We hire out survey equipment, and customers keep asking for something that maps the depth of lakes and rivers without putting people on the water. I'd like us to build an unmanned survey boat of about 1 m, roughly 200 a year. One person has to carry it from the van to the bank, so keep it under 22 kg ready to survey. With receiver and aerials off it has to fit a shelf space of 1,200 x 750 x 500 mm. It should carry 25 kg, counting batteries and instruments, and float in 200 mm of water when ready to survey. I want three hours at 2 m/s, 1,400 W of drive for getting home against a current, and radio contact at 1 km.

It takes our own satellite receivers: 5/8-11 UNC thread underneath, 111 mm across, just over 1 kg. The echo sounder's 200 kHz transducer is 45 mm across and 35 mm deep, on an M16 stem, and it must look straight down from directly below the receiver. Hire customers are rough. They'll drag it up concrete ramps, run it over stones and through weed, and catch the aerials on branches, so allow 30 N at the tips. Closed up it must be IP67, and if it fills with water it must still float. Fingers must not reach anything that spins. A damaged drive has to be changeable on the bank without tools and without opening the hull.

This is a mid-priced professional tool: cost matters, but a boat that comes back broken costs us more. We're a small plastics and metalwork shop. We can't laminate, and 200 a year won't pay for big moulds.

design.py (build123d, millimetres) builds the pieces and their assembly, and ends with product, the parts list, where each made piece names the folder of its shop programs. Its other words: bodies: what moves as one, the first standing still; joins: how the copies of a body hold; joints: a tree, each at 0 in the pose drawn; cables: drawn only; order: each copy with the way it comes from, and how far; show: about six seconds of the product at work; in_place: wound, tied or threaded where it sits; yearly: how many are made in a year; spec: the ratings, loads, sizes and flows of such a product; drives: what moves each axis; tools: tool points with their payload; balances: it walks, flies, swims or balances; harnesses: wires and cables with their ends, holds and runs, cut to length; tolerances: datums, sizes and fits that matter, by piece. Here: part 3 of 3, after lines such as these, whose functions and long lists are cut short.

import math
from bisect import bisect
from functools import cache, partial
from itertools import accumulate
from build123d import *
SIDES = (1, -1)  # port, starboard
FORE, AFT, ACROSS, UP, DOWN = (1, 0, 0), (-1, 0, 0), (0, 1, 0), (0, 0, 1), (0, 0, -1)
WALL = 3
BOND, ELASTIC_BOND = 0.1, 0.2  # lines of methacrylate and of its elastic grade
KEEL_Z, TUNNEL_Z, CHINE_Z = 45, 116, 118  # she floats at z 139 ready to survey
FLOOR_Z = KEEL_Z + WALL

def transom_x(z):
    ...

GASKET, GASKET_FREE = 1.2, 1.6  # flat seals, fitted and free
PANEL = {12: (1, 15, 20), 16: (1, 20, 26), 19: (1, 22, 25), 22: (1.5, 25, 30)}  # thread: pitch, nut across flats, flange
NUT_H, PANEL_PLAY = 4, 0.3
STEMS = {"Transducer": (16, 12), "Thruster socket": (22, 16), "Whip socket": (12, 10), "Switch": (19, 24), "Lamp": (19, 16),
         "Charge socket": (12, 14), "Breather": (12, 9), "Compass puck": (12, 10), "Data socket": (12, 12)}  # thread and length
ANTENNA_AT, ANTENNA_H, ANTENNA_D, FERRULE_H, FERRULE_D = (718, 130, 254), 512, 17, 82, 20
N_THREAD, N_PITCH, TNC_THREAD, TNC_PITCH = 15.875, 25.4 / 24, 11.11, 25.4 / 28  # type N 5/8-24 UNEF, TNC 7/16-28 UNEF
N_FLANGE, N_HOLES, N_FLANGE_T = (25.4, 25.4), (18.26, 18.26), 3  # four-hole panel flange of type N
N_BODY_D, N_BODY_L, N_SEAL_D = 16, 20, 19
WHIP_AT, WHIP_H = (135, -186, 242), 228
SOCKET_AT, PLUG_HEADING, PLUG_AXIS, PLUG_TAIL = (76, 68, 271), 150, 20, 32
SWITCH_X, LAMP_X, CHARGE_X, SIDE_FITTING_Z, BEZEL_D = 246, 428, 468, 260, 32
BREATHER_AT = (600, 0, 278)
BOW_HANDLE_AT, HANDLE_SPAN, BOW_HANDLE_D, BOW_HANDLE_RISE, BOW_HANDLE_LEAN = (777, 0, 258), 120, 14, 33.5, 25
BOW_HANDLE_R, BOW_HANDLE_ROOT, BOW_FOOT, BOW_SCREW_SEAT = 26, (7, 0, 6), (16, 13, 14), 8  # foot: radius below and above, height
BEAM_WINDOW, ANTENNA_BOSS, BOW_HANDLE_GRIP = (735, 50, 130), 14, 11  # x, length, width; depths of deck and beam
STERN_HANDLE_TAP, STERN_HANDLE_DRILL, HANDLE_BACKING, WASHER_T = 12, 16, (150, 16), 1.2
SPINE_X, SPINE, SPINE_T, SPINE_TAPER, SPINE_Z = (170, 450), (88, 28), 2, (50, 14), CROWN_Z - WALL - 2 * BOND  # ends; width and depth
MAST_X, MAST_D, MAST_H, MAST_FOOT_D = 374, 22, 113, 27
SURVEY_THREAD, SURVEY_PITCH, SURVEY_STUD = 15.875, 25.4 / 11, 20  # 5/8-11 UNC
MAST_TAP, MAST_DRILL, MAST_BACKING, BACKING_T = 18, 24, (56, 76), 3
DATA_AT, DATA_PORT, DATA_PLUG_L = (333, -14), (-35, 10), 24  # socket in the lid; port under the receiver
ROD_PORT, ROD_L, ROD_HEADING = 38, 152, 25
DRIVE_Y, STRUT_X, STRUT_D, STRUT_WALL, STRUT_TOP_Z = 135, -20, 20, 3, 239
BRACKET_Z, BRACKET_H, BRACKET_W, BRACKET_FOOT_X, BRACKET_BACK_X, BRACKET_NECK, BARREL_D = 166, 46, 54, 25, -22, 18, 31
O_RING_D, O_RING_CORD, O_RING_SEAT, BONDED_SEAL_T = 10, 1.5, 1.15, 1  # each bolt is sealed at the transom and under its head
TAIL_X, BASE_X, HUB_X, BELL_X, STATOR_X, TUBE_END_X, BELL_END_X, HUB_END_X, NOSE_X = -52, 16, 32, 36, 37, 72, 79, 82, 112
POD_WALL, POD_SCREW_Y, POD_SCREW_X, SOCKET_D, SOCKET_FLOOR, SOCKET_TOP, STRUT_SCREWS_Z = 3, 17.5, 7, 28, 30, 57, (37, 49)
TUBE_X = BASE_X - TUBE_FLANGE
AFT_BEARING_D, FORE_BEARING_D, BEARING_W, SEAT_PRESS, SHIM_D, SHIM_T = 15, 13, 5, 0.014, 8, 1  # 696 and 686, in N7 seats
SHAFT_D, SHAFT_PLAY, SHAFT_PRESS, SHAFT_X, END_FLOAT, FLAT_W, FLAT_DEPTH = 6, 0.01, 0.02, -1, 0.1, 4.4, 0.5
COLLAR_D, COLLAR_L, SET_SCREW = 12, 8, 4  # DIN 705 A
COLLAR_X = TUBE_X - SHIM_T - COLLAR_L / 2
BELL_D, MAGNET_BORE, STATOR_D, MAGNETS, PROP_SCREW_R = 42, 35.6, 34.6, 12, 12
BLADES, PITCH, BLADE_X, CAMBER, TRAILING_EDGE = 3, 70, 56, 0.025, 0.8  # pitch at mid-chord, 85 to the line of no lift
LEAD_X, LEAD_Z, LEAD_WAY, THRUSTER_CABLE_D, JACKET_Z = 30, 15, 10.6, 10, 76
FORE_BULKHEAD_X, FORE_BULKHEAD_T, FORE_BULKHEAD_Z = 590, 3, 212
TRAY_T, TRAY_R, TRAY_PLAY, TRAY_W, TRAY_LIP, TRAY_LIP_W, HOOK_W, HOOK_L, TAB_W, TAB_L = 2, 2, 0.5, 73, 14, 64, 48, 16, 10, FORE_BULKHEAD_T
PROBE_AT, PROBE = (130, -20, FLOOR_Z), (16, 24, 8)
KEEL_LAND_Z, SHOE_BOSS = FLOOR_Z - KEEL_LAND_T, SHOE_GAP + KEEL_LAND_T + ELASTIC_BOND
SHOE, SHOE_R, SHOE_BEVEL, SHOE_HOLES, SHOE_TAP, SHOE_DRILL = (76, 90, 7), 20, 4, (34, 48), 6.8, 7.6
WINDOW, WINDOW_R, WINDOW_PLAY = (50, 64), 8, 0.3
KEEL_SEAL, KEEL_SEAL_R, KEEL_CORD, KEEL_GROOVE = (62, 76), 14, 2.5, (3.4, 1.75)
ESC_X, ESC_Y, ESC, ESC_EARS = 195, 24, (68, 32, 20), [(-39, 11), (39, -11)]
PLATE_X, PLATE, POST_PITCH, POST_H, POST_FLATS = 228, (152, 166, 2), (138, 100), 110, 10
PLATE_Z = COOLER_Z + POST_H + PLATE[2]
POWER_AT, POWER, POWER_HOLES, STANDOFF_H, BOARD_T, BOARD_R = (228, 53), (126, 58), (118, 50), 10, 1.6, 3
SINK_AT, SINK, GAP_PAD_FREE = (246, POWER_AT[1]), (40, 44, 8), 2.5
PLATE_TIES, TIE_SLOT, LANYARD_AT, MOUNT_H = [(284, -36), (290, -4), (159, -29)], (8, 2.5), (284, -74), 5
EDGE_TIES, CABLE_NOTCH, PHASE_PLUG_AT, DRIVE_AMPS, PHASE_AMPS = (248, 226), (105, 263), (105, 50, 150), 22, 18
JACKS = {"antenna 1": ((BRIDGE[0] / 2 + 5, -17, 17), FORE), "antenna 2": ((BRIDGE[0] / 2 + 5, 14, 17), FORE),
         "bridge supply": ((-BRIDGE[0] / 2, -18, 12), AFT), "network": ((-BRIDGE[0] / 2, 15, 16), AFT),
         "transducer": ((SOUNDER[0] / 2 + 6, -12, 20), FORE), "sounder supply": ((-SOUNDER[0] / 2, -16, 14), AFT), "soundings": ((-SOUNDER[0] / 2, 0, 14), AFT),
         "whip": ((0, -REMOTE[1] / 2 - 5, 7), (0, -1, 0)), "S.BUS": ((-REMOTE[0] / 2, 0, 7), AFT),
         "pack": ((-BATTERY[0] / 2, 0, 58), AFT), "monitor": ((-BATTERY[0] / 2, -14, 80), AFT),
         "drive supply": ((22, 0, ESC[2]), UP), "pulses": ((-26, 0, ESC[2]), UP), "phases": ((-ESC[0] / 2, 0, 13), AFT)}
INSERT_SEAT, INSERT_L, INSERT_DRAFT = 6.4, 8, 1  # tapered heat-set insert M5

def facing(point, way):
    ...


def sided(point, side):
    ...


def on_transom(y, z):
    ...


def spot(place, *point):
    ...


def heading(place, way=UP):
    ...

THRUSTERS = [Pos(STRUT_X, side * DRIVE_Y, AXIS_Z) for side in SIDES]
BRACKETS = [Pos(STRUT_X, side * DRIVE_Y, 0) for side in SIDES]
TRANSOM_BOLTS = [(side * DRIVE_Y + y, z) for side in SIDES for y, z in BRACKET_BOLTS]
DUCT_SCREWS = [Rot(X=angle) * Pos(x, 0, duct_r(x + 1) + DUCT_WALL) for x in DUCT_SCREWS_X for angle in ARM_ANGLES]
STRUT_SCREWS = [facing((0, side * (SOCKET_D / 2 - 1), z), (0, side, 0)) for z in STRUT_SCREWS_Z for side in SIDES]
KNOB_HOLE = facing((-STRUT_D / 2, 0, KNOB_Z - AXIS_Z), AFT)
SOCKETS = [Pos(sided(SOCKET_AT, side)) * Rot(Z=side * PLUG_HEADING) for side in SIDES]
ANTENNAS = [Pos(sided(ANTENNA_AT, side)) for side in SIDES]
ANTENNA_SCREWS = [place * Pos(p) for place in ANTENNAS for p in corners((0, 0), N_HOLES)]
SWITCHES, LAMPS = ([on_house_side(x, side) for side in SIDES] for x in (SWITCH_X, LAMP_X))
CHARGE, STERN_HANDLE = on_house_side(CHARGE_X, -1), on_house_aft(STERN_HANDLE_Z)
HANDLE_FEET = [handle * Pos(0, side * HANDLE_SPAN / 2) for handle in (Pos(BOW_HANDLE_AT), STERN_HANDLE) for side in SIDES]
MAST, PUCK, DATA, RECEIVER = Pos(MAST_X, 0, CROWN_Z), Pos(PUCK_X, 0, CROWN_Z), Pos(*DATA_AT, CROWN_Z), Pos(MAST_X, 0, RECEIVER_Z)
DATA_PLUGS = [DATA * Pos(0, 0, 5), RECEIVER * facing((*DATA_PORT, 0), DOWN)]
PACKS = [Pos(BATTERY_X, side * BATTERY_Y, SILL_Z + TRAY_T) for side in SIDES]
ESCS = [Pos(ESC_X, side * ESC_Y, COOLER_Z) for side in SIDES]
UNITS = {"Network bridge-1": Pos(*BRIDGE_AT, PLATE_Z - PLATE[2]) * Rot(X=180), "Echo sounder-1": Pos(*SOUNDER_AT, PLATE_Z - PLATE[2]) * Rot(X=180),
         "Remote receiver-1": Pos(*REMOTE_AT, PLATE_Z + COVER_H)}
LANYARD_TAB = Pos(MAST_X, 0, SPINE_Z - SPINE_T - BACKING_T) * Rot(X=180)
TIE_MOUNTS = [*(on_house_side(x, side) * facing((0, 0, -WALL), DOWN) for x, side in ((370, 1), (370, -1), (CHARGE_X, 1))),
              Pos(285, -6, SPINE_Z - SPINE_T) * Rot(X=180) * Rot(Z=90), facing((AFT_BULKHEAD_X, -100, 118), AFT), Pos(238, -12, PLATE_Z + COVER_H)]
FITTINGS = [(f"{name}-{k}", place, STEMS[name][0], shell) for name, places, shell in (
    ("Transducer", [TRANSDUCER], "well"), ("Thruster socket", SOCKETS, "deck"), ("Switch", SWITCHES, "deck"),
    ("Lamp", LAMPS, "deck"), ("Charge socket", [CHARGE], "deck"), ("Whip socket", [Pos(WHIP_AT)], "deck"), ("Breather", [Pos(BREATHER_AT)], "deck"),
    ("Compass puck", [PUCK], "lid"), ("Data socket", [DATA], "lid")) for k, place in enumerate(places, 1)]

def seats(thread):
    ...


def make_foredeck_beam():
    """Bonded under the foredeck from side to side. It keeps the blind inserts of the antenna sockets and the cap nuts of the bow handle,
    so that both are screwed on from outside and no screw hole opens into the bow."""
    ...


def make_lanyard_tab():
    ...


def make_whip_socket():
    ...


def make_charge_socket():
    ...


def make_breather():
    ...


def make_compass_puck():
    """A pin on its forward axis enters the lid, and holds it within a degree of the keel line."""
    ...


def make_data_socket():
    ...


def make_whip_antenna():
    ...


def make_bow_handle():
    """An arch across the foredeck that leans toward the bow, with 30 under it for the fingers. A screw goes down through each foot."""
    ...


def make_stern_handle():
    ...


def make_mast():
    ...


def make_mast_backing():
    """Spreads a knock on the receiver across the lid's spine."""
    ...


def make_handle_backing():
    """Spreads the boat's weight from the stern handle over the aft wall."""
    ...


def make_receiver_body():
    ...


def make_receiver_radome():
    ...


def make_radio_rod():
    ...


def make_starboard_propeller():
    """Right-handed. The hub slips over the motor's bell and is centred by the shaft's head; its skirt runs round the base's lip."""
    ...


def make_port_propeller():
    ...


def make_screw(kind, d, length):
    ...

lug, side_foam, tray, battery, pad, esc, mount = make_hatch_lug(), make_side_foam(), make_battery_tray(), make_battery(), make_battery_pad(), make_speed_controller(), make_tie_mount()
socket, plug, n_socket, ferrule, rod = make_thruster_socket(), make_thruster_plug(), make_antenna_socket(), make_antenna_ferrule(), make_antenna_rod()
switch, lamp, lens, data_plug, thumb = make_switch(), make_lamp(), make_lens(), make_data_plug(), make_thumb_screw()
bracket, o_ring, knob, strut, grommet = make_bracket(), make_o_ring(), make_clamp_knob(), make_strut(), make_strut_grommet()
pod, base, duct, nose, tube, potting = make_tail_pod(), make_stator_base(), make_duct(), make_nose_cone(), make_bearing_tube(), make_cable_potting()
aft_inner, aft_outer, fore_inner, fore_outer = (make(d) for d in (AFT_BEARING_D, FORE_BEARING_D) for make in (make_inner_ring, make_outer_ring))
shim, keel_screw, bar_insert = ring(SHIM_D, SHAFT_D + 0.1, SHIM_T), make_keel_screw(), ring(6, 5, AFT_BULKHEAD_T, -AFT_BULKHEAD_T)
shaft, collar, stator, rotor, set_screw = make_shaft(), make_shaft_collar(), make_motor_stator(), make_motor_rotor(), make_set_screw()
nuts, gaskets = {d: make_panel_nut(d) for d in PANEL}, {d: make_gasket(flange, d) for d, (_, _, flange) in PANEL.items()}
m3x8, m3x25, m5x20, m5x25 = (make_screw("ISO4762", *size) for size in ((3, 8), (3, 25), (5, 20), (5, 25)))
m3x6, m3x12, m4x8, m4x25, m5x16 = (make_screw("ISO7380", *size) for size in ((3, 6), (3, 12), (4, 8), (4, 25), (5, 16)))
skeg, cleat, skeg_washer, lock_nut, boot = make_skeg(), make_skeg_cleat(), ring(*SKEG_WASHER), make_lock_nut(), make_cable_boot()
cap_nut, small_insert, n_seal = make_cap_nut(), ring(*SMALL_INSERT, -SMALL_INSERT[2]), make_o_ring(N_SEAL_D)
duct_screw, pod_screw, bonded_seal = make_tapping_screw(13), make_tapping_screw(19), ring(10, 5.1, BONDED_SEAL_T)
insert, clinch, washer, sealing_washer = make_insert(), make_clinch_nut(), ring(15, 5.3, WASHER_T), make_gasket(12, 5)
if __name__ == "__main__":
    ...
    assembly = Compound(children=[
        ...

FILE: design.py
        *[place * mount for place in TIE_MOUNTS],  # Tie mount
        *[place * socket for place in SOCKETS],  # Thruster socket
        *[place * plug for place in SOCKETS],  # Thruster plug
        *[place * n_socket for place in ANTENNAS],  # Antenna socket
        *[place * Pos(Z=O_RING_SEAT / 2) * n_seal for place in ANTENNAS],  # Antenna O-ring

        *[place * Pos(Z=-WALL - 2 * BOND) * small_insert for place in ANTENNA_SCREWS],  # Antenna insert
        *[place * Pos(Z=N_FLANGE_T) * m3x12 for place in ANTENNA_SCREWS],  # Antenna screw
        *[place * ferrule for place in ANTENNAS],  # Antenna ferrule
        *[place * rod for place in ANTENNAS],  # Antenna rod
        Pos(WHIP_AT) * make_whip_socket(),  # Whip socket-1
        Pos(WHIP_AT) * make_whip_antenna(),  # Whip antenna-1
        *[place * switch for place in SWITCHES],  # Switch
        *[place * lamp for place in LAMPS],  # Lamp
        LAMPS[0] * lens,  # Red lens-1
        LAMPS[1] * lens,  # Green lens-1
        CHARGE * make_charge_socket(),  # Charge socket-1
        Pos(BREATHER_AT) * make_breather(),  # Breather-1
        Pos(BOW_HANDLE_AT) * make_bow_handle(),  # Bow handle-1
        Location() * make_foredeck_beam(),  # Foredeck beam-1
        STERN_HANDLE * Pos(Z=BOND + WASHER_T) * make_stern_handle(),  # Stern handle-1
        STERN_HANDLE * Pos(Z=-WALL - BACKING_T) * Rot(Z=90) * make_handle_backing(),  # Handle backing-1
        *[place * Pos(Z=BOND) * washer for place in HANDLE_FEET[2:]],  # Handle washer
        *[place * facing((0, 0, -BOW_HANDLE_GRIP), DOWN) * cap_nut for place in HANDLE_FEET[:2]],  # Bow nut
        *[place * Pos(Z=BOW_SCREW_SEAT + BONDED_SEAL_T) * m5x25 for place in HANDLE_FEET[:2]],  # Bow screw
        *[place * facing((0, 0, -WALL - BACKING_T), DOWN) * m5x16 for place in HANDLE_FEET[2:]],  # Stern screw
        PUCK * make_compass_puck(),  # Compass puck-1
        DATA * make_data_socket(),  # Data socket-1
        *[place * data_plug for place in DATA_PLUGS],  # Data plug
        MAST * Pos(Z=BOND) * make_mast(),  # Mast-1
        Pos(MAST_X, 0, SPINE_Z - SPINE_T - BACKING_T) * make_mast_backing(),  # Mast backing-1
        LANYARD_TAB * make_lanyard_tab(),  # Lanyard tab-1
        LANYARD_TAB * Pos(Z=1) * make_screw("ISO4762", 8, 25),  # Mast screw-1
        RECEIVER * make_receiver_body(),  # Receiver body-1
        RECEIVER * make_receiver_radome(),  # Receiver radome-1
        RECEIVER * Rot(Z=ROD_HEADING) * Pos(ROD_PORT, 0) * make_radio_rod(),  # Radio rod-1
        *[place * gaskets[12] for place in seats(12)],  # Gasket M12
        *[place * gaskets[16] for place in seats(16)],  # Gasket M16
        *[place * gaskets[19] for place in seats(19)],  # Gasket M19
        *[place * gaskets[22] for place in seats(22)],  # Gasket M22
        *[place * nuts[12] for place in seats(12)],  # Nut M12
        *[place * nuts[16] for place in seats(16)],  # Nut M16
        *[place * nuts[19] for place in seats(19)],  # Nut M19
        *[place * nuts[22] for place in seats(22)],  # Nut M22
        *[on_transom(y, z) * Pos(Z=O_RING_CORD / 2 - O_RING_SEAT - 0.1) * o_ring for y, z in TRANSOM_BOLTS],  # Transom O-ring
        *[place * bracket for place in BRACKETS],  # Bracket
        *[facing((STRUT_X + BRACKET_FOOT_X, y, z), AFT) * bonded_seal for y, z in TRANSOM_BOLTS],  # Bonded seal
        *[place * Pos(Z=BOW_SCREW_SEAT) * bonded_seal for place in HANDLE_FEET[:2]],  # Bonded seal
        *[facing((STRUT_X + BRACKET_FOOT_X - BONDED_SEAL_T, y, z), AFT) * m5x20 for y, z in TRANSOM_BOLTS],  # Bracket screw
        *[place * KNOB_HOLE * knob for place in THRUSTERS],  # Clamp knob
        *[place * strut for place in THRUSTERS],  # Strut
        *[place * Pos(Z=STRUT_TOP_Z) * grommet for place in BRACKETS],  # Strut grommet
        *[place * at * m3x6 for place in THRUSTERS for at in STRUT_SCREWS],  # Strut screw
        *[place * pod for place in THRUSTERS],  # Tail pod
        *[place * facing((POD_SCREW_X, side * POD_SCREW_Y, 0), AFT) * pod_screw for place in THRUSTERS for side in SIDES],  # Pod screw
        *[place * base for place in THRUSTERS],  # Stator base
        *[place * duct for place in THRUSTERS],  # Duct
        *[place * nose for place in THRUSTERS],  # Nose cone
        *[place * at * duct_screw for place in THRUSTERS for at in DUCT_SCREWS],  # Duct screw
        *[place * tube for place in THRUSTERS],  # Bearing tube
        *[place * facing((TUBE_X, 0, 0), FORE) * aft_outer for place in THRUSTERS],  # Aft bearing outer
        *[place * facing((TUBE_X, 0, 0), FORE) * aft_inner for place in THRUSTERS],  # Aft bearing inner
        *[place * facing((TUBE_END_X, 0, 0), AFT) * fore_outer for place in THRUSTERS],  # Fore bearing outer
        *[place * facing((TUBE_END_X, 0, 0), AFT) * fore_inner for place in THRUSTERS],  # Fore bearing inner
        *[place * facing((TUBE_X, 0, 0), AFT) * shim for place in THRUSTERS],  # Thrust shim
        *[place * Pos(Z=JACKET_Z) * boot for place in THRUSTERS],  # Cable boot
        *[place * Pos(Z=JACKET_Z) * potting for place in THRUSTERS],  # Cable potting
        *[place * stator for place in THRUSTERS],  # Motor stator
        *[place * rotor for place in THRUSTERS],  # Motor rotor
        *[place * shaft for place in THRUSTERS],  # Shaft
        *[place * collar for place in THRUSTERS],  # Shaft collar
        *[place * facing((COLLAR_X, 0, FLAT_DEPTH - SHAFT_D / 2 - SET_SCREW), DOWN) * set_screw for place in THRUSTERS],  # Set screw
        THRUSTERS[0] * make_port_propeller(),  # Port propeller-1
        THRUSTERS[1] * make_starboard_propeller(),  # Starboard propeller-1
        *[place * facing((HUB_END_X, side * PROP_SCREW_R, 0), FORE) * m3x8 for place in THRUSTERS for side in SIDES],  # Propeller screw
    ])


# ================================================================ product
YELLOW, BLACK, ANODISED, RUBBER, STAINLESS = "#fbbf12 plastic", "black plastic", "black anodised", "black rubber", "stainless steel"


def copies(name, *numbers):
    return [f"{name}-{k}" for k in numbers]


def series(name, count, after=0):
    return copies(name, *range(after + 1, after + count + 1))


def thread(male, d, pitch, place, z0, z1):
    return {"male": male, "d": d, "pitch": pitch, "from": spot(place, 0, 0, z0), "to": spot(place, 0, 0, z1)}


def stem(name):
    d, length = STEMS[name]
    return thread(True, d, PANEL[d][0], Location(), 0, -length)


def bought(name, finish, material, grams, *threads):
    return {"bought": name, "finish": finish, "material": material, "grams": grams, **({"threads": list(threads)} if threads else {})}


def put(names, way=None, travel=30):
    step = {"put": [names] if isinstance(names, str) else names}
    return step | {"from": way, "travel": travel} if way else step


def fitting_parts(copy):
    """The gasket and the nut of a fitting, and its place."""
    place, d = next((place, d) for name, place, d, _ in FITTINGS if name == copy)
    number = [name for name, _, size, _ in FITTINGS if size == d].index(copy) + 1
    return f"Gasket M{d}-{number}", f"Nut M{d}-{number}", place


def fitting_steps(shell):
    lenses, steps = {"Lamp-1": ["Red lens-1"], "Lamp-2": ["Green lens-1"]}, []
    for copy in (name for name, _, _, host in FITTINGS if host == shell):
        gasket, nut, place = fitting_parts(copy)
        steps += [put(gasket, heading(place), 40), put([copy, *lenses.get(copy, [])], heading(place), 55), put(nut, heading(place, DOWN), 25)]
    return steps


def thruster_steps(k):
    one, pair, four = lambda name: f"{name}-{k}", lambda name: series(name, 2, 2 * k - 2), lambda name: series(name, 4, 4 * k - 4)
    bearing = lambda name: [one(f"{name} bearing outer"), one(f"{name} bearing inner")]
    duct_screws = [put(screw, heading(place), 15) for screw, place in zip(series("Duct screw", 8, 8 * k - 8), DUCT_SCREWS)]
    return [
        {"group": f"rotor {k}", "steps": [put(one("Motor rotor")), put(one("Shaft"), FORE, 85)]},
        {"group": f"tube {k}", "steps": [put(one("Bearing tube")), put(bearing("Aft"), AFT, 8), put(bearing("Fore"), FORE, 8)]},
        # The boot goes on the leads once they are through base and pod. It is filled mouth up, and the strut is threaded over it when the resin has set.
        {"group": f"strut {k}", "steps": [put(one("Cable boot")), {"put": [one("Cable potting")], "in_place": "poured"}, put(one("Strut"), UP, 85)]},
        {"group": f"thruster {k}", "steps": [
            put(one("Stator base")), put(f"@tube {k}", AFT, 65), put(one("Motor stator"), FORE, 46), put(f"@rotor {k}", FORE, 78),
            put(one("Thrust shim"), AFT, 12), put(one("Shaft collar"), AFT, 12), put(one("Set screw"), DOWN, 5),
            put(PROPELLERS[k - 1], FORE, 50), put(pair("Propeller screw"), FORE, 10), put(one("Duct"), FORE, 72), *duct_screws[:4],
            put(one("Nose cone"), FORE, 20), *duct_screws[4:], put(one("Tail pod"), AFT, 22), put(pair("Pod screw"), AFT, 75),
            put(f"@strut {k}", UP), *(put(screw, heading(place), 10) for screw, place in zip(four("Strut screw"), STRUT_SCREWS)),
            put(one("Strut grommet"), UP, 12)]},
        {"group": f"bracket {k}", "steps": [put(one("Bracket")), put(four("Transom O-ring"), FORE, 5)]},
        put(f"@bracket {k}", AFT), put(four("Bonded seal"), AFT, 5), put(four("Bracket screw"), AFT, 25),
        put(f"@thruster {k}", DOWN, 100), put(one("Clamp knob"), AFT, 20), put(one("Thruster plug"), UP, 12)]


def skeg_steps(k, side):
    """The cleats are bolted to the skeg on the bench, and a jig on the transom's holes lines the three up while they are bonded on."""
    three, out, inward = lambda name, skip=0: series(name, 3, 3 * k - 3 + skip), (0, side, 0), (0, -side, 0)
    return [{"group": f"skeg {k}", "steps": [
        put(f"Skeg-{k}"), put(f"Skeg cleat-{k}", out, 10), put(f"Skeg cleat-{k + 2}", inward, 10), put(three("Skeg washer"), out, 15), put(three("Skeg screw"), out, 40),
        put(three("Skeg washer", 6), inward, 15), put(three("Skeg nut"), inward, 15)]}, put(f"@skeg {k}", DOWN, 80)]


PROPELLERS = ["Port propeller-1", "Starboard propeller-1"]
MADE = {("ASA", YELLOW): ["Hull", "Deck", "Hatch lid"],
        ("ASA", BLACK): ["Duct", "Hatch lug", "Skeg", "Skeg cleat"],
        ("ABS", "grey plastic"): ["Aft bulkhead", "Fore bulkhead", "Transducer well"],
        ("foam", "white foam"): ["Bow foam", "Side foam", "Stern foam"],
        ("PA12", BLACK): ["Bow handle", "Foredeck beam", "Controller case", "Controller cover", "Tail pod", "Stator base", "Nose cone",
                          "Port propeller", "Starboard propeller"],
        ("aluminium 5052-H32", "aluminium"): ["Battery tray", "Battery bar", "Instrument plate", "Mast backing", "Handle backing", "Transom doubler", "Lid spine"],
        ("aluminium 6061-T6", "aluminium"): ["Heat block"],
        ("aluminium 6061-T6", ANODISED): ["Cooling plate", "Keel shoe", "Mast", "Bracket", "Strut", "Bearing tube"],
        ("aluminium 6061-T4", ANODISED): ["Stern handle"],
        ("stainless steel 316", STAINLESS): ["Shaft"],
        ("FR4", "green plastic"): ["Power board", "Controller board"]}
# Machine screws, set screws and panel nuts take a cyanoacrylate threadlocker made for plastics: anaerobic grades crack ASA and ABS.
# The tapping screws bind in their nylon. Torques in N m: keel screws 0.8, bow screws 0.5, skeg screws 0.5, antenna screws 0.4.
STANDARD = {"Cooler screw": "ISO4762 M3x8", "Propeller screw": "ISO4762 M3x8", "Case screw": "ISO4762 M3x25", "Bracket screw": "ISO4762 M5x20",
            "Mast screw": "ISO4762 M8x25", "Board screw": "ISO7380 M3x6", "Unit screw": "ISO7380 M3x6", "Strut screw": "ISO7380 M3x6", "Plate screw": "ISO7380 M4x8",
            "Bow screw": "ISO4762 M5x25", "Stern screw": "ISO7380 M5x16", "Duct screw": "TAPPING 2.9x13", "Pod screw": "TAPPING 2.9x19", "Set screw": "ISO4026 M4x4",
            "Keel screw": "ISO10642 M3x12", "Clinch nut": "CLINCH M3", "Bow nut": "DIN1587 M5", "Antenna screw": "ISO7380 M3x12",
            "Skeg screw": "ISO7380 M4x25", "Skeg washer": "ISO7089 M4", "Skeg nut": "ISO10511 M4"}
MOTOR = "flooded brushless outrunner motor 42 x 43, potted stator 35 x 30 and magnet bell, 220 rpm/V, 0.16 ohm, 32.4 V 700 W"
TALL_ANTENNA = "glass-fibre omni antenna 2.4 GHz 8 dBi, N plug"
GNSS = "RTK GNSS survey receiver with UHF radio, self-powered, 5/8-11 UNC, IP68"
LAMP = "panel LED lamp 19 mm with coloured lens, 5 V 0.1 W, IP67"
O = Location()
BOUGHT = {
    "Rub rail": bought("EPDM edge trim 10 x 11 for a flange of 6, 2.75 m, cut to fit, ends bonded", RUBBER, "rubber EPDM", 200),
    "Hatch seal": bought("EPDM edge seal 10 x 16 with hollow sponge foot, 0.1 N/mm at 37%, for a flange of 3, 1.3 m, cut to fit, ends bonded", RUBBER, "rubber EPDM", 120),
    "Motor stator": bought(MOTOR, "#8a4a24 plastic", "copper", 155),
    "Motor rotor": bought(MOTOR, "dark grey paint", "stainless steel 430", 115,
                          *(thread(False, 3, 0.5, facing((BELL_END_X, side * PROP_SCREW_R, 0), FORE), 0, -4.9) for side in SIDES)),
    **{f"{name} bearing {part}": bought(f"sealed hybrid deep-groove ball bearing S{size}-2RS, {SHAFT_D} x {outside} x {BEARING_W}, stainless rings, "
                                        "silicon nitride balls, marine grease", STAINLESS, "stainless steel 420", grams)
       for name, size, outside in (("Aft", 696, AFT_BEARING_D), ("Fore", 686, FORE_BEARING_D)) for part, grams in (("outer", 2), ("inner", 1.2))},
    "Thrust shim": bought("spacer ring 6 x 8 x 1, A4", STAINLESS, "stainless steel 316", 0.2),
    "Cable potting": bought("polyurethane potting resin for cables under water", BLACK, "TPU", 4),
    "Cable boot": bought("ribbed rubber potting boot for three leads of 3.1, in a bore of 14", RUBBER, "rubber CR", 3),
    "Gap pad": bought(f"self-adhesive insulating thermal gap pad {SINK[0]} x {SINK[1]} x {GAP_PAD_FREE}, conductivity 3", "grey rubber", "silicone", 12),
    "Leak probe": bought("self-adhesive bilge water probe with two stainless pins", BLACK, "ABS", 5),
    "Shaft collar": bought("shaft collar 6 x 12 x 8, DIN 705 A, A4, tapped M4", STAINLESS, "stainless steel 316", 5, thread(False, SET_SCREW, 0.7, Pos(COLLAR_X, 0), -6, -3)),
    "Clamp knob": bought("star knob 36 with stainless stud M6 x 16, dog point and locking patch", BLACK, "PA6-GF30", 18, thread(True, 6, 1, O, 13, 0)),
    "Strut grommet": bought("ribbed rubber grommet for a bore of 14 and a cable of 10", RUBBER, "rubber EPDM", 3),
    "Battery": bought("lithium-ion battery pack 32.4 V 20 Ah with protection board, thermistor, 30 A 58 V blade fuse in a holder, XT90 and SMBus monitor", "#27415f plastic", "ABS", 3000),
    "Battery pad": bought("self-adhesive sponge pad 90 x 44 x 3", RUBBER, "foam", 2),
    "Lanyard tab": bought("bent lanyard tab for M8, A4", STAINLESS, "stainless steel 316", 4),
    "Speed controller": bought("potted reversible sensorless brushless speed controller 20 to 50 V 40 A, supply and motor limits set to 22 A, opto-isolated input, stops without pulses", "#b3261e paint", "aluminium 6061-T6", 95),
    "Network bridge": bought("wireless network bridge 2.4 GHz 2 x 2, 12 V 8 W", "aluminium", "aluminium 6061-T6", 170),
    "Echo sounder": bought("single-beam echo sounder unit 200 kHz, 12 V 6 W, RS232", "dark grey paint", "aluminium 6061-T6", 380),
    "Transducer": bought("depth transducer 200 kHz, stem M16 x 1", BLACK, "PVC", 240, stem("Transducer")),
    "Remote receiver": bought("remote-control receiver 2.4 GHz, S.BUS, 5 V 0.5 W", BLACK, "ABS", 16),
    "Compass puck": bought("compass module in a sealed puck, I2C, 5 V 0.1 W, stem M12 x 1 and locating pin", BLACK, "ASA", 38, stem("Compass puck")),
    "Receiver body": bought(GNSS, "#5c5950 paint", "aluminium A380", 850, thread(False, SURVEY_THREAD, SURVEY_PITCH, O, 0, SURVEY_STUD + 4)),
    "Receiver radome": bought(GNSS, "white plastic", "PC", 200),
    "Radio rod": bought("UHF rod antenna with push-on elbow", "dark grey plastic", "TPU", 22),
    "Antenna ferrule": bought(TALL_ANTENNA, "chrome", "brass C360", 75, thread(False, N_THREAD, N_PITCH, O, 7, 16)),
    "Antenna rod": bought(TALL_ANTENNA, BLACK, "PA6-GF30", 85),
    "Antenna socket": bought("N panel socket with four-hole flange and QMA snap-on jack behind, 50 ohm, IP67", "dark grey paint", "brass C360", 38, thread(True, N_THREAD, N_PITCH, O, 6, 16)),
    "Whip antenna": bought("sheathed whip antenna 2.4 GHz, TNC plug", BLACK, "ASA", 32, thread(False, TNC_THREAD, TNC_PITCH, O, 4, 12)),
    "Whip socket": bought("TNC bulkhead socket, 50 ohm, IP67", "brass", "brass C360", 16, stem("Whip socket"), thread(True, TNC_THREAD, TNC_PITCH, O, 3, 12)),
    "Thruster socket": bought("panel socket, 3 poles 50 A, keyed, IP68", BLACK, "PA6-GF30", 24, stem("Thruster socket"), thread(True, 22, 1.5, O, 4, 12)),
    "Thruster plug": bought("angled plug with locking ring, 3 poles 50 A, keyed, IP68", BLACK, "PA6-GF30", 30, thread(False, 22, 1.5, O, 4.5, 12)),
    "Switch": bought("latching push switch 19 mm, 48 V 3 A, IP67", BLACK, "PA6-GF30", 20, stem("Switch")),
    "Lamp": bought(LAMP, BLACK, "PA6-GF30", 14, stem("Lamp")),
    "Red lens": bought(LAMP, "#6e1010 plastic", "PC", 1),
    "Green lens": bought(LAMP, "#0e4020 plastic", "PC", 1),
    "Charge socket": bought("M12 power panel socket, 3 poles 12 A, with sealing cap, IP67", "dark grey plastic", "PA6-GF30", 12, stem("Charge socket")),
    "Breather": bought("membrane breather vent M12 x 1, IP67", "grey plastic", "PA6", 4, stem("Breather")),
    "Data socket": bought("push-pull panel socket, 3 poles, IP68", "dark grey paint", "brass C360", 12, stem("Data socket")),
    "Data plug": bought("push-pull plug, 3 poles, IP68", "dark grey paint", "brass C360", 10),
    "Thumb screw": bought("knurled thumb screw M5 x 12, stainless stud", BLACK, "stainless steel 316", 5, thread(True, 5, 0.8, O, 0, -12)),
    "Sealing washer": bought(f"EPDM sealing washer 5 x 12 x {GASKET_FREE}", RUBBER, "rubber EPDM", 0.2),
    "Transom O-ring": {"bought": "ORING 7x1.5", "finish": RUBBER, "material": "rubber EPDM"},
    "Antenna O-ring": {"bought": "ORING 16x1.5", "finish": RUBBER, "material": "rubber EPDM"},
    "Keel O-ring": bought("O-ring 77 x 2.5, EPDM 50 Shore A", RUBBER, "rubber EPDM", 1.5),
    "Bonded seal": bought("bonded seal M5, A4 ring with EPDM lip", STAINLESS, "stainless steel 316", 0.4),  # ring and lip are drawn as one
    "Handle washer": bought("large washer 5.3 x 15 x 1.2, ISO 7093, A4", STAINLESS, "stainless steel 316", 1.5),
    "Tie mount": bought("adhesive cable tie mount 19 x 19", "white plastic", "PA6", 1),
    "Insert": bought("tapered knurled heat-set insert M5 x 8", "brass", "brass C360", 0.8, thread(False, 5, 0.8, O, 0, -INSERT_L)),
    "Bar insert": {"bought": "INSERT M5x5"},
    "Antenna insert": {"bought": "INSERT M3x6"},
    **{name: bought(f"hexagon spacer M{d} x {height}, male and female", "aluminium", "aluminium 6061-T6", grams, thread(True, d, pitch, O, 0, -5),
                    thread(False, d, pitch, O, height, height - 2.4 * d)) for name, d, pitch, height, grams in (("Post", 4, 0.7, POST_H, 25), ("Standoff", 3, 0.5, STANDOFF_H, 0.6))},
    **{f"Gasket M{d}": bought(f"EPDM flat gasket {d} x {flange} x {GASKET_FREE}", RUBBER, "rubber EPDM", 0.4) for d, (_, _, flange) in PANEL.items()},
    **{f"Nut M{d}": bought(f"panel nut M{d} x {pitch}", "nickel", "brass C360", round(d / 4), thread(False, d, pitch, O, -WALL, -WALL - NUT_H))
       for d, (pitch, _, _) in PANEL.items()},
}


# ================================================================ wiring
# BAT_x  32.4 V (37.8 full) from one pack to its own drive, 22 A at most, behind the pack's 30 A blade fuse; the packs meet only through diodes
# ESC_x  BAT_x behind three MOSFETs: drive supply > speed controller > phase leads > thruster cable > motor, 18 A rms a phase
#        The fuse guards them all: XT60 and MR60 bear 30 A, and AWG12 in 200 C silicone 37 A
# CHARGE 37.8 V, 4 A from the charge socket through a 7.5 A fuse and a diode to each pack, so that the socket is dead without its charger
# BUS    either pack through a diode, a 2 A fuse and the starboard (main) switch; it feeds the three converters
# +12V_x 0.7 A to the network bridge and 0.5 A to the echo sounder
# +5V    0.5 A to the controller, and from it to remote receiver, compass and lamps
# RUN    +5V behind the port (stop) switch; without it the MOSFETs cut both drives
# PWM_x  pulses to each speed controller's optocoupler; their returns have 50 mA resettable fuses, so no drive current can take that way
# TEMP   a thermistor beside the MOSFETs; the controller eases both drives above 75 C
# LEAK   the bilge probe; when it is wet the controller warns the shore and turns for home
def end(copy, by, at, out, **more):
    return {"on": copy, "by": by, "at": at, "out": out, **more}


def jack_end(copy, place, name, by, row=ACROSS, **more):
    return end(copy, by, spot(place, *JACKS[name][0]), JACKS[name][1], row=row, **more)


def stem_end(copy, by, **more):
    place = fitting_parts(copy)[2]
    return end(copy, by, spot(place, 0, 0, -STEMS[copy[:-2]][1]), heading(place, DOWN), **more)


def power(ref, **more):
    return {"board": "Power board-1", "ref": ref, **more}


def control(ref, **more):
    return {"board": "Controller board-1", "ref": ref, **more}


def fork(at, along):
    return {"at": at, "along": along}


def plate_tie(k, bundle):
    return {"tie": "Instrument plate-1", "at": (*PLATE_TIES[k], PLATE_Z + bundle / 2), "along": FORE}


def mount_tie(k, bundle, rise=0, along=FORE):
    return {"tie": f"Tie mount-{k}", "at": spot(Pos(Z=rise) * TIE_MOUNTS[k - 1], 0, 0, MOUNT_H + bundle / 2), "along": along}


def cores(start, stop, size, amps, *nets):
    """Wires from one end to another; each net is (name, colour, pin, pin)."""
    return [[net, f"{start}.{a}", f"{stop}.{b}", f"{size} {colour}", amps] for net, colour, a, b in nets]


def lead(name, after, start, stop, *way, cover=None, **content):
    """A harness without branches, from end a to end b."""
    return {"name": name, "after": after, "ends": {"a": start, "b": stop}, "runs": [{"via": ["a", *way, "b"], **({"cover": cover} if cover else {})}], **content}


def ready_made(kind, d, amps=0.1, start="a", stop="b"):
    return [{"kind": kind, "d": d, "from": start, "to": stop, "amps": amps}]


def drive_harnesses(k, side, name, reach):
    esc, thruster, socket = f"Speed controller-{k}", THRUSTERS[k - 1], SOCKETS[k - 1]
    nets = [(f"U{k}", "blue", 1, 1), (f"V{k}", "yellow", 2, 2), (f"W{k}", "white", 3, 3)]
    phases = lambda size, stop="b": cores("a", stop, size, PHASE_AMPS, *nets)
    inline = lambda out, other: {"by": "MR60", "at": sided(PHASE_PLUG_AT, side), "out": out, "row": ACROSS, "mates": f"{name} {other}.b"}
    return [
        lead(f"{name} pack lead", "Thumb screw-6", power(f"J{k}", keyed=SLEEVES), jack_end(f"Battery-{k}", PACKS[k - 1], "pack", "XT90", keyed=SLEEVES), 200,
             wires=cores("a", "b", "AWG12 silicone", DRIVE_AMPS + 1, (f"BAT_{'AB'[k - 1]}", "red", 2, 2), ("GND", "black", 1, 1))),
        lead(f"{name} drive supply", "Post-4", power(f"J{k + 2}", keyed=SLEEVES, after="Plate screw-4"), jack_end(esc, ESCS[k - 1], "drive supply", "lead", pitch=7),
             100, "edge", reach, (EDGE_TIES[k - 1] - 32, 72, 120),
             holds={"edge": {"tie": "Instrument plate-1", "at": (EDGE_TIES[k - 1], PLATE[1] / 2 + 5, PLATE_Z - 1), "along": (1, 0, 0.6), "after": "Plate screw-4"}},
             wires=cores("a", "b", "AWG12 silicone", DRIVE_AMPS, ("GND", "black", 1, 1), (f"ESC_{'AB'[k - 1]}", "red", 2, 2))),
        lead(f"{name} socket tail", "@deck", stem_end(f"Thruster socket-{k}", "lead", row=ACROSS, pitch=6), inline(UP, "phase leads"), 106, wires=phases("AWG12 silicone")),
        lead(f"{name} phase leads", "Post-4", jack_end(esc, ESCS[k - 1], "phases", "lead", pitch=6), inline(DOWN, "socket tail"), 118, wires=phases("AWG12 silicone")),
        # Threaded through base and strut, potted, given its plug and tested on the bench
        {"name": f"{name} thruster cable", "after": f"Thruster plug-{k}",
         "ends": {"a": end(f"Motor stator-{k}", "lead", spot(thruster, LEAD_X, 0, LEAD_Z), AFT, row=ACROSS, pitch=3.4),
                  "jacket": {"by": "strip", "at": spot(thruster, 0, 0, JACKET_Z), "along": UP},
                  "b": end(f"Thruster socket-{k}", "M23 3", spot(socket, PLUG_TAIL, 0, PLUG_AXIS), heading(socket, FORE), drawn=f"Thruster plug-{k}",
                           fitted_in_place=True, amps=50, mm2=4)},  # its locking ring is M22
         "holds": {"grommet": {"by": f"Strut grommet-{k}", "at": spot(BRACKETS[k - 1], 0, 0, STRUT_TOP_Z), "along": UP}},
         "runs": [["a", 90, spot(thruster, 14, 0, LEAD_Z), spot(thruster, 0, 0, SOCKET_FLOOR + 3), "jacket", 104, "grommet", 123, "b"]],
         "wires": phases("4 mm2 PTFE", "jacket"),
         "cables": [{"kind": "3x4 PUR cable", "d": THRUSTER_CABLE_D, "from": "jacket", "to": "b", "cores": [[net, str(a), str(b), colour, PHASE_AMPS] for net, colour, a, b in nets]}]}]


def antenna_lead(k, side, name, tail, *way_in_bow, **tapes):
    """Taped into the upturned deck before that is bonded on. Its last loop hangs beside the foam, and follows the socket out."""
    tapes["notch"] = ((FORE_BULKHEAD_X - 12, CABLE_NOTCH[0] + 2 * side, CABLE_NOTCH[1] + 3), (1, 0, -0.2))
    return lead(f"{name} antenna lead", "Stern screw-2", bridge_end(f"antenna {k}", "SMA", after="Plate screw-4"),
                end(f"Antenna socket-{k}", "SMA", spot(ANTENNAS[k - 1], 0, 0, -N_BODY_L), DOWN),  # QMA, the snap-on form of SMA
                tail, "loom", 112, (LAMP_X, 150, 237 + 2 * side), "wall", 130, "notch", *way_in_bow, (668, side * 136, 225), (695, side * 136, 197),
                cables=ready_made("coax", 2.5),
                holds={"loom": mount_tie(1, 2.6, 1.4 * side - 4), "wall": mount_tie(3, 2.6, 1.4 * side),
                       **{hold: {"by": "tape", "on": "Deck-1", "at": at, "along": along} for hold, (at, along) in tapes.items()}})


bridge_end, sounder_end, remote_end = (partial(jack_end, copy, place) for copy, place in UNITS.items())
SLEEVES, ON_BENCH = "red sleeve to port, green to starboard", "Remote receiver-1"
HARNESSES = [
    *drive_harnesses(1, 1, "Port", 140), *drive_harnesses(2, -1, "Starboard", 190),
    {"name": "Drive signals", "after": "Plate screw-4",
     "ends": {"control": control("J2"), **{f"drive{k}": jack_end(f"Speed controller-{k}", ESCS[k - 1], "pulses", "lead", pitch=1.5) for k in (1, 2)},
              "probe": end("Leak probe-1", "lead", spot(Pos(PROBE_AT), 0, 0, PROBE[2]), UP, row=ACROSS, pitch=1.5)},
     "holds": {"tie": plate_tie(2, 2.6), "fork": fork((146, -20, 122), UP)},
     "runs": [["control", 25, "tie", 65, (143, -29, 158), "fork"], *({"via": [*drive, "fork"], "cover": "twisted"} for drive in (("drive1", 78), ("drive2", 58), ("probe", 72)))],
     "wires": [*cores("control", "drive1", "AWG26", 0.01, ("PWM_A", "white", 1, 1), ("PWM_A_RETURN", "black", 2, 2)),
               *cores("control", "drive2", "AWG26", 0.01, ("PWM_B", "yellow", 3, 1), ("PWM_B_RETURN", "black", 4, 2)),
               *cores("control", "probe", "AWG26", 0.01, ("LEAK", "blue", 5, 1), ("GND", "black", 6, 2))]},
    # Soldered and tied in the upturned deck; its two plugs go in through the hatch
    {"name": "Main loom", "after": "Stern screw-2",
     "ends": {"power": power("J5", after="Plate screw-4"), "lamps": control("J6", after="Plate screw-4"),
              "charge": stem_end("Charge socket-1", "solder", row=FORE, pitch=4),
              **{f"{name.lower()}{k}": stem_end(f"{name}-{k}", "spade 2.8", row=FORE, pitch=8) for name in ("Switch", "Lamp") for k in (1, 2)}},
     "holds": {"middle": fork((234, 24, 216), ACROSS), "cover": mount_tie(6, 4.4, along=ACROSS) | {"after": "Plate screw-4"}, "corner": fork((272, -70, 204), ACROSS),
               "wall1": mount_tie(1, 2), "wall2": mount_tie(2, 3.8), **{f"side{k}": fork((305, side * 138, 251), FORE) for k, side in enumerate(SIDES, 1)}},
     "runs": [["power", 45, "middle"], ["middle", 43, "cover", 75, "corner", 98, "side2"], ["middle", 180, (232, 70, 255), (275, 115, 260), "side1"], ["lamps", 37, "corner"],
              ["wall2", 145, (430, -112, 235), "charge"],
              *(run for k in (1, 2) for run in ([f"side{k}", 70, f"wall{k}", 80, f"lamp{k}"], [f"switch{k}", 75, f"side{k}"]))],
     "wires": [*cores("power", "switch1", "AWG22", 0.01, ("+5V", "red", 1, 1), ("RUN", "blue", 2, 2)),
               *cores("power", "switch2", "AWG22", 0.7, ("BUS", "brown", 3, 2), ("FUSED", "red", 4, 1)),
               *cores("power", "charge", "1.0 mm2 PTFE", 4, ("GND", "black", 5, 2), ("CHARGE", "red", 6, 1)),
               *cores("lamps", "lamp1", "AWG26", 0.02, ("+5V", "red", 1, 1), ("RED", "grey", 2, 2)),
               *cores("lamps", "lamp2", "AWG26", 0.02, ("+5V", "red", 3, 1), ("GREEN", "green", 4, 2))]},
    lead("Controller supply", ON_BENCH, power("J6"), control("J1"), 160, (215, 10, 200), (262, 0, 198), (282, -20, 186), cover="braid",
         wires=[*cores("a", "b", "AWG26", 0.5, ("+5V", "red", 1, 1), ("GND", "black", 2, 2)),
                *cores("a", "b", "AWG26", 0.01, ("V_A", "white", 3, 3), ("V_B", "yellow", 4, 4), ("V_BUS", "green", 5, 5), ("RUN", "blue", 6, 6), ("TEMP", "grey", 9, 9))]),
    lead("Bridge supply", ON_BENCH, power("J7"), bridge_end("bridge supply", "JST XH 2"), 100, (155, 64, 195), (148, 64, 165),
         wires=cores("a", "b", "AWG22", 0.7, ("+12V_A", "orange", 1, 1), ("GND", "black", 2, 2))),
    lead("Sounder supply", ON_BENCH, power("J8"), sounder_end("sounder supply", "JST XH 3"), 120, (156, 34, 195), (148, 10, 165), (158, -12, 152),
         wires=cores("a", "b", "AWG22", 0.5, ("+12V_B", "orange", 1, 1), ("GND", "black", 3, 3))),
    lead("Network cable", ON_BENCH, control("J8", out=AFT, after="Plate screw-4"), bridge_end("network", "RJ45"), 105, (120, 12, 164), cables=ready_made("Cat6", 3.8)),

    lead("Sounder data", ON_BENCH, control("J4"), sounder_end("soundings", "JST PH 4"), 80, (148, -39, 165), cover="twisted",
         wires=cores("a", "b", "AWG26", 0.01, ("SND_TX", "white", 1, 1), ("SND_RX", "green", 2, 2), ("GND", "black", 3, 3))),
    lead("Remote lead", ON_BENCH, control("J3"), remote_end("S.BUS", "JST GH 3"), 45,
         wires=cores("a", "b", "AWG26", 0.1, ("+5V", "red", 1, 1), ("SBUS_IN", "white", 2, 2), ("GND", "black", 3, 3))),
    lead("Whip lead", "Plate screw-4", stem_end("Whip socket-1", "lead"), remote_end("whip", "SMA", FORE), 160, (138, -165, 203), (155, -132, 198), cables=ready_made("coax", 2.5)),
    lead("Transducer lead", "Plate screw-4", stem_end("Transducer-1", "lead"), sounder_end("transducer", "BNC", exit=DOWN), 138, "tie", 175,
         holds={"tie": mount_tie(5, 2.9, along=UP)}, cables=ready_made("coax", 2.8, 0.5)),
    antenna_lead(1, 1, "Port", 180, 60, "edge", 135, edge=((632, 124, 252), (1, 0.3, -0.2))),
    antenna_lead(2, -1, "Starboard", 205, 125, "crown", 140, "edge", 140, crown=((630, 20, 269), (0, -1, 0)), edge=((642, -115, 254), (0.5, -1, -0.35))),
    {"name": "Pack monitors", "after": "Thumb screw-6",
     "ends": {"control": control("J7"), **{f"pack{k}": jack_end(f"Battery-{k}", PACKS[k - 1], "monitor", "JST XH 3") for k in (1, 2)}},
     "holds": {"tie": plate_tie(1, 3.2), "fork": fork((355, -10, 165), FORE)},
     "runs": [["control", 30, "tie"], {"via": ["tie", 70, "fork"], "cover": "braid"}, ["pack1", 80, "fork"], ["pack2", 85, "fork"]],
     "wires": [*cores("control", "pack1", "AWG26", 0.01, ("SCL_A", "yellow", 1, 1), ("SDA_A", "green", 2, 2), ("RETURN_A", "black", 3, 3)),
               *cores("control", "pack2", "AWG26", 0.01, ("SCL_B", "yellow", 6, 1), ("SDA_B", "green", 7, 2), ("RETURN_B", "black", 8, 3))]},
    # Tied at both ends, and long enough to lay the lid beside the hatch
    {"name": "Lid loom", "after": "Tie mount-4",
     "ends": {"control": control("J5", after="@lid"), "compass": stem_end("Compass puck-1", "lead", row=ACROSS, pitch=1.5),
              "data": stem_end("Data socket-1", "solder", row=ACROSS, pitch=2)},
     "holds": {"tie": mount_tie(4, 3.5, along=ACROSS), "fork": fork((285, 22, 295), ACROSS), "plate": plate_tie(0, 3.5) | {"after": "@lid"}},
     "runs": [["compass", 112, "fork"], ["data", 78, "fork"], ["fork", 34, "tie"], ["plate", 25, "control"],
              {"via": ["tie", 420, (290, -30, 285), (320, -55, 258), (380, -35, 240), (400, 15, 228), (370, -10, 205), (330, -36, 185), "plate"], "cover": "braid"}],
     "wires": [*cores("control", "compass", "AWG26", 0.02, ("+5V", "red", 1, 1), ("GND", "black", 2, 2), ("SCL", "yellow", 3, 3), ("SDA", "green", 4, 4)),
               *cores("control", "data", "AWG26", 0.01, ("GNSS_TX", "white", 5, 1), ("GNSS_RX", "blue", 6, 2), ("GND", "black", 7, 3))]},
    # It reaches the receiver at any angle at which that tightens; the slack takes a turn round the mast
    lead("Receiver cable", "Data plug-2", *(end(host, "push-pull 3", spot(place, 0, 0, DATA_PLUG_L), heading(place), drawn=f"Data plug-{k}")
                                            for k, host, place in zip((1, 2), ("Data socket-1", "Receiver body-1"), DATA_PLUGS)),
         180, (MAST_X - 8, -21, 346), (MAST_X + 18, 0, 353), (MAST_X - 8, 21, 360), cables=ready_made("3x0.14 screened cable", 3.5))]

product = {
    "name": "Unmanned survey boat",
    "yearly": 200,
    "pieces": {**{name: {"folder": name.lower().replace(" ", "_"), "material": material, "finish": finish} for (material, finish), names in MADE.items() for name in names},
               **{name: {"bought": size, "finish": STAINLESS, "material": "stainless steel 316"} for name, size in STANDARD.items()}, **BOUGHT},
    "bodies": {"boat": ["Hull-1"],
               **{body: [PROPELLERS[k - 1], *(f"{name}-{k}" for name in ("Motor rotor", "Shaft", "Shaft collar", "Set screw", "Thrust shim", "Aft bearing inner", "Fore bearing inner")),
                         *series("Propeller screw", 2, 2 * k - 2)]
                  for k, body in ((1, "port rotor"), (2, "starboard rotor"))}},
    # The hull lies in its trimming cradle while it is bonded. The rub rail goes on while the seam is wet, and aligns and clamps the two like flanges.
    "joins": [*([copy, "Hull-1", "glue"] for copy in ("Deck-1", "Rub rail-1", "Transom doubler-1", "Aft bulkhead-1", "Fore bulkhead-1", "Side foam-1",
                                                      "Side foam-2", "Stern foam-1", "Transducer well-1", "Cooling plate-1", "Leak probe-1", *series("Skeg cleat", 4))),
              *([copy, "Fore bulkhead-1", "glue"] for copy in ("Deck-1", "Bow foam-1", *series("Battery tray", 2))),
              *([copy, "Aft bulkhead-1", "glue"] for copy in (*series("Battery tray", 2), "Tie mount-5")),
              *([f"Battery pad-{k}", f"Battery tray-{k}", "glue"] for k in (1, 2)),
              *([copy, "Deck-1", "glue"] for copy in series("Hatch lug", 4) + series("Tie mount", 3)),
              *([copy, "Foredeck beam-1", "glue"] for copy in series("Bow nut", 2)),
              ["Heat block-1", "Instrument plate-1", "glue"], ["Gap pad-1", "Heat block-1", "glue"],  # thermal epoxy; the pad's own adhesive
              # Stern handle, mast and compass are screwed down on polyurethane sealant.
              *([copy, "Deck-1", "glue"] for copy in ("Foredeck beam-1", "Handle backing-1", *series("Handle washer", 2))),
              *([copy, "Stern handle-1", "glue"] for copy in series("Handle washer", 2)),
              *([copy, "Hatch lid-1", "glue"] for copy in ("Mast-1", "Compass puck-1", "Lid spine-1", "Hatch seal-1")),
              *([copy, "Lid spine-1", "glue"] for copy in ("Mast backing-1", "Tie mount-4")),
              # the knurled inserts are melted in, and the sheet flows into the clinch nuts' grooves
              *([insert, host, "press"] for insert, host in zip(series("Insert", 4), series("Hatch lug", 4))),
              *([copy, "Foredeck beam-1", "press"] for copy in series("Antenna insert", 8)),
              *([copy, "Instrument plate-1", "press"] for copy in series("Clinch nut", 16)),
              *([copy, "Aft bulkhead-1", "press"] for copy in series("Bar insert", 2)),
              ["Tie mount-6", "Controller cover-1", "glue"],
              ["Remote receiver-1", "Controller cover-1", "glue"],  # foam tape
              ["Red lens-1", "Lamp-1", "glue"], ["Green lens-1", "Lamp-2", "glue"],  # the lamps come with their lenses sealed in
              # these three plugs latch, and let go when their sleeve is pulled
              ["Data plug-1", "Data socket-1", "press"], ["Data plug-2", "Receiver body-1", "press"], ["Radio rod-1", "Receiver body-1", "press"],
              *([f"{a}-{k}", f"{b}-{k}", how] for k in (1, 2) for a, b, how in (
                  ("Bearing tube", "Stator base", "glue"), ("Motor stator", "Bearing tube", "glue"), ("Shaft", "Motor rotor", "press"),
                  ("Cable boot", "Strut", "press"), ("Strut grommet", "Strut", "press"), ("Cable potting", "Cable boot", "glue"),
                  ("Aft bearing outer", "Bearing tube", "press"), ("Fore bearing outer", "Bearing tube", "press")))],
    "joints": [{"name": f"{side} propeller", "type": "hinge", "on": "boat", "moves": f"{side} rotor", "at": spot(place, BLADE_X, 0, 0), "axis": FORE}
               for side, place in zip(("port", "starboard"), THRUSTERS)],
    # Direct drive at 0.043 N m per ampere. At its limit of 22 A a motor takes 710 W and gives 585 W at 6,250 rpm: a jet of 7.5 m/s,
    # about 40 N a side net at 5 m/s and 95 N from rest. It turns 7,000 rpm on full packs.
    "drives": [{"joint": f"{side} propeller", "by": [f"Motor stator-{k}", f"Motor rotor-{k}"], "rated": 0.55, "peak": 0.95, "speed": 42000, "brake": False}
               for k, side in ((1, "port"), (2, "starboard"))],
    "tools": [{"on": "Hull-1", "at": [MAST_X, 0, KEEL_Z], "payload_kg": 25}],
    "balances": True,  # she floats; ashore she rests on both skegs and the keel
    # The keel O-ring's room is held from the two faces that lie toward the cooling plate: the keel's inside and the shoe's boss.
    "tolerances": {"Hull": {"general": "ISO 2768-mK",
                            "datums": [(ESC_X, KEEL_SEAL[1] / 2, FLOOR_Z), *((transom_x(z) + WALL / 2, y, z) for y, z in (TRANSOM_BOLTS[0], TRANSOM_BOLTS[-1]))],
                            "features": [{"at": (ESC_X, KEEL_SEAL[1] / 2, KEEL_LAND_Z), "place": 0.1, "ra": 1.6}]},
                   "Keel shoe": {"general": "ISO 2768-mK", "datums": [(0, 0, SHOE_BOSS), (WINDOW[0] / 2, 0, SHOE_BOSS / 2)],
                                 "features": [{"at": (0, y, z), "place": 0.02, "ra": 1.6} for y, z in ((SHOE[1] / 2 - 2, 0), (KEEL_SEAL[1] / 2, -KEEL_GROOVE[1]))]}},
    "harnesses": HARNESSES,
    # The lid's lanyard, a cord of 320, comes taut before the lid loom does
    "cables": [{"d": 2, "finish": "black fabric", "through": [["boat", spot(LANYARD_TAB, 12, 0, 9), (1, 0, -1)], ["boat", (405, -60, 250), (0, -1, -1)],
                                                              ["boat", (345, -90, 200), AFT], ["boat", (*LANYARD_AT, PLATE_Z - PLATE[2]), DOWN]]}],
    "order": [
        put("Hull-1"), {"put": ["Transom doubler-1"], "path": [[10, 0, 0], [0, 0, 105]]},
        *skeg_steps(1, 1), *skeg_steps(2, -1), put("Cooling plate-1", UP, 180),
        {"group": "shoe", "steps": [put("Keel shoe-1"), put("Keel O-ring-1", UP, 8)]},  # goes on, with thermal paste, when the plate's bed has cured
        put("@shoe", DOWN, 10), put(series("Keel screw", 4), UP, 15), put(["Transducer well-1", "Leak probe-1"], UP, 180), *fitting_steps("well"),
        {"group": "frames", "steps": [
            put("Fore bulkhead-1"), put(series("Battery tray", 2), AFT, 10), put(series("Battery pad", 2), AFT, 20),
            put("Aft bulkhead-1", AFT, 10), put(series("Bar insert", 2), FORE, 8), put("Tie mount-5", AFT, 10)]},
        put("@frames", UP, 180), put(["Bow foam-1", "Stern foam-1", *series("Side foam", 2)], UP, 160),
        {"group": "beam", "steps": [put("Foredeck beam-1"), put(series("Antenna insert", 8), UP, 10), put(series("Bow nut", 2), DOWN, 10)]},
        {"group": "deck", "steps": [
            put("Deck-1"), put(series("Hatch lug", 4), DOWN, 100), put("@beam", DOWN, 100), put(series("Insert", 4), UP, 12), *fitting_steps("deck"),
            *(put(f"Tie mount-{k}", heading(TIE_MOUNTS[k - 1]), 20) for k in (1, 2, 3)),
            *({"group": f"N socket {k}", "steps": [put(f"Antenna socket-{k}"), put(f"Antenna O-ring-{k}", DOWN, 25)]} for k in (1, 2)),
            put("@N socket 1", UP), put("@N socket 2", UP), put(series("Antenna screw", 8), UP, 20),
            put("Bow handle-1", UP), put(series("Bonded seal", 2, 8), UP, 40), put(series("Bow screw", 2), UP, 60),
            put("Handle backing-1", heading(STERN_HANDLE, DOWN), 10), put(series("Handle washer", 2), heading(STERN_HANDLE), 10),
            put("Stern handle-1", heading(STERN_HANDLE)), put(series("Stern screw", 2), heading(STERN_HANDLE, DOWN), 20)]},
        put("@deck", UP, 60), {"put": ["Rub rail-1"], "in_place": "wound"},  # rail and hatch seal are pushed on along the edge from a coil
        *thruster_steps(1), *thruster_steps(2),
        put(series("Speed controller", 2), UP, 270), put(series("Cooler screw", 4), UP, 25),
        put(series("Post", 4), UP, 270),
        {"group": "instruments", "steps": [
            put("Instrument plate-1"), put(series("Clinch nut", 8), DOWN, 5), put(series("Clinch nut", 8, 8), UP, 5),
            put(["Network bridge-1", "Echo sounder-1"], DOWN), put(series("Unit screw", 8), DOWN, 45),
            put(series("Standoff", 4), UP, 10), put("Heat block-1", UP), put("Gap pad-1", UP), put("Power board-1", UP), put(series("Board screw", 4), UP, 10),
            put("Controller case-1", UP), put("Controller board-1", UP), put("Controller cover-1", UP, 40), put(series("Case screw", 4), UP, 35),
            put(["Remote receiver-1", "Tie mount-6"], UP)]},
        put("@instruments", UP, 185), put(series("Plate screw", 4), UP, 12),
        *({"put": [copy], "path": [[-HOOK_L, 0, 0], [0, 0, 42], [-94, 0, 0], [0, 0, 225]]} for copy in series("Battery", 2)),
        {"put": ["Battery bar-1"], "path": [[-55, 0, 0], [0, 0, 155]]},
        *({"put": [copy], "path": [[-40, 0, 0], [0, -20 * side, 0], [0, 0, 155]]} for copy, side in zip(series("Thumb screw", 2, 4), SIDES)),
        {"group": "lid", "steps": [
            put("Hatch lid-1"), {"put": ["Hatch seal-1"], "in_place": "wound"}, put("Lid spine-1", DOWN, 40), *fitting_steps("lid"), put("Tie mount-4", DOWN),
            put("Mast-1", UP), put("Mast backing-1", DOWN), put("Lanyard tab-1", DOWN), put("Mast screw-1", DOWN)]},
        put("@lid", UP, 50), put(series("Sealing washer", 4), UP, 10), put(series("Thumb screw", 4), UP, 20),
        put(["Receiver body-1", "Receiver radome-1"], UP), put("Radio rod-1", DOWN, 10), put("Data plug-1", UP, 10), put("Data plug-2", DOWN, 10),
        *(put([f"Antenna ferrule-{k}", f"Antenna rod-{k}"], UP, 15) for k in (1, 2)), put("Whip antenna-1", UP, 15)],
    "show": [{"light": True, "seconds": 0.5},
             *({"move": {"port propeller": port, "starboard propeller": starboard}, "seconds": seconds, "steady": True}
               for port, starboard, seconds in ((-1440, 1440, 2), (-720, 2160, 1.2), (-1800, 3240, 1.5), (-1260, 2700, 1)))],
    "spec": {"grams": 17000, "size": [None, 650, None], "volts": 32.4, "watts": 1400, "ip": 67,
             "loads": [*({"on": f"Stator base-{k}", "newtons": 110, "way": FORE} for k in (1, 2)), {"on": "Bow handle-1", "newtons": 190, "way": UP},
                       {"on": "Stern handle-1", "newtons": 190, "way": UP},
                       {"on": "Antenna rod-1", "newtons": 30, "way": AFT, "at": spot(ANTENNAS[0], 0, 0, ANTENNA_H)}]},
}
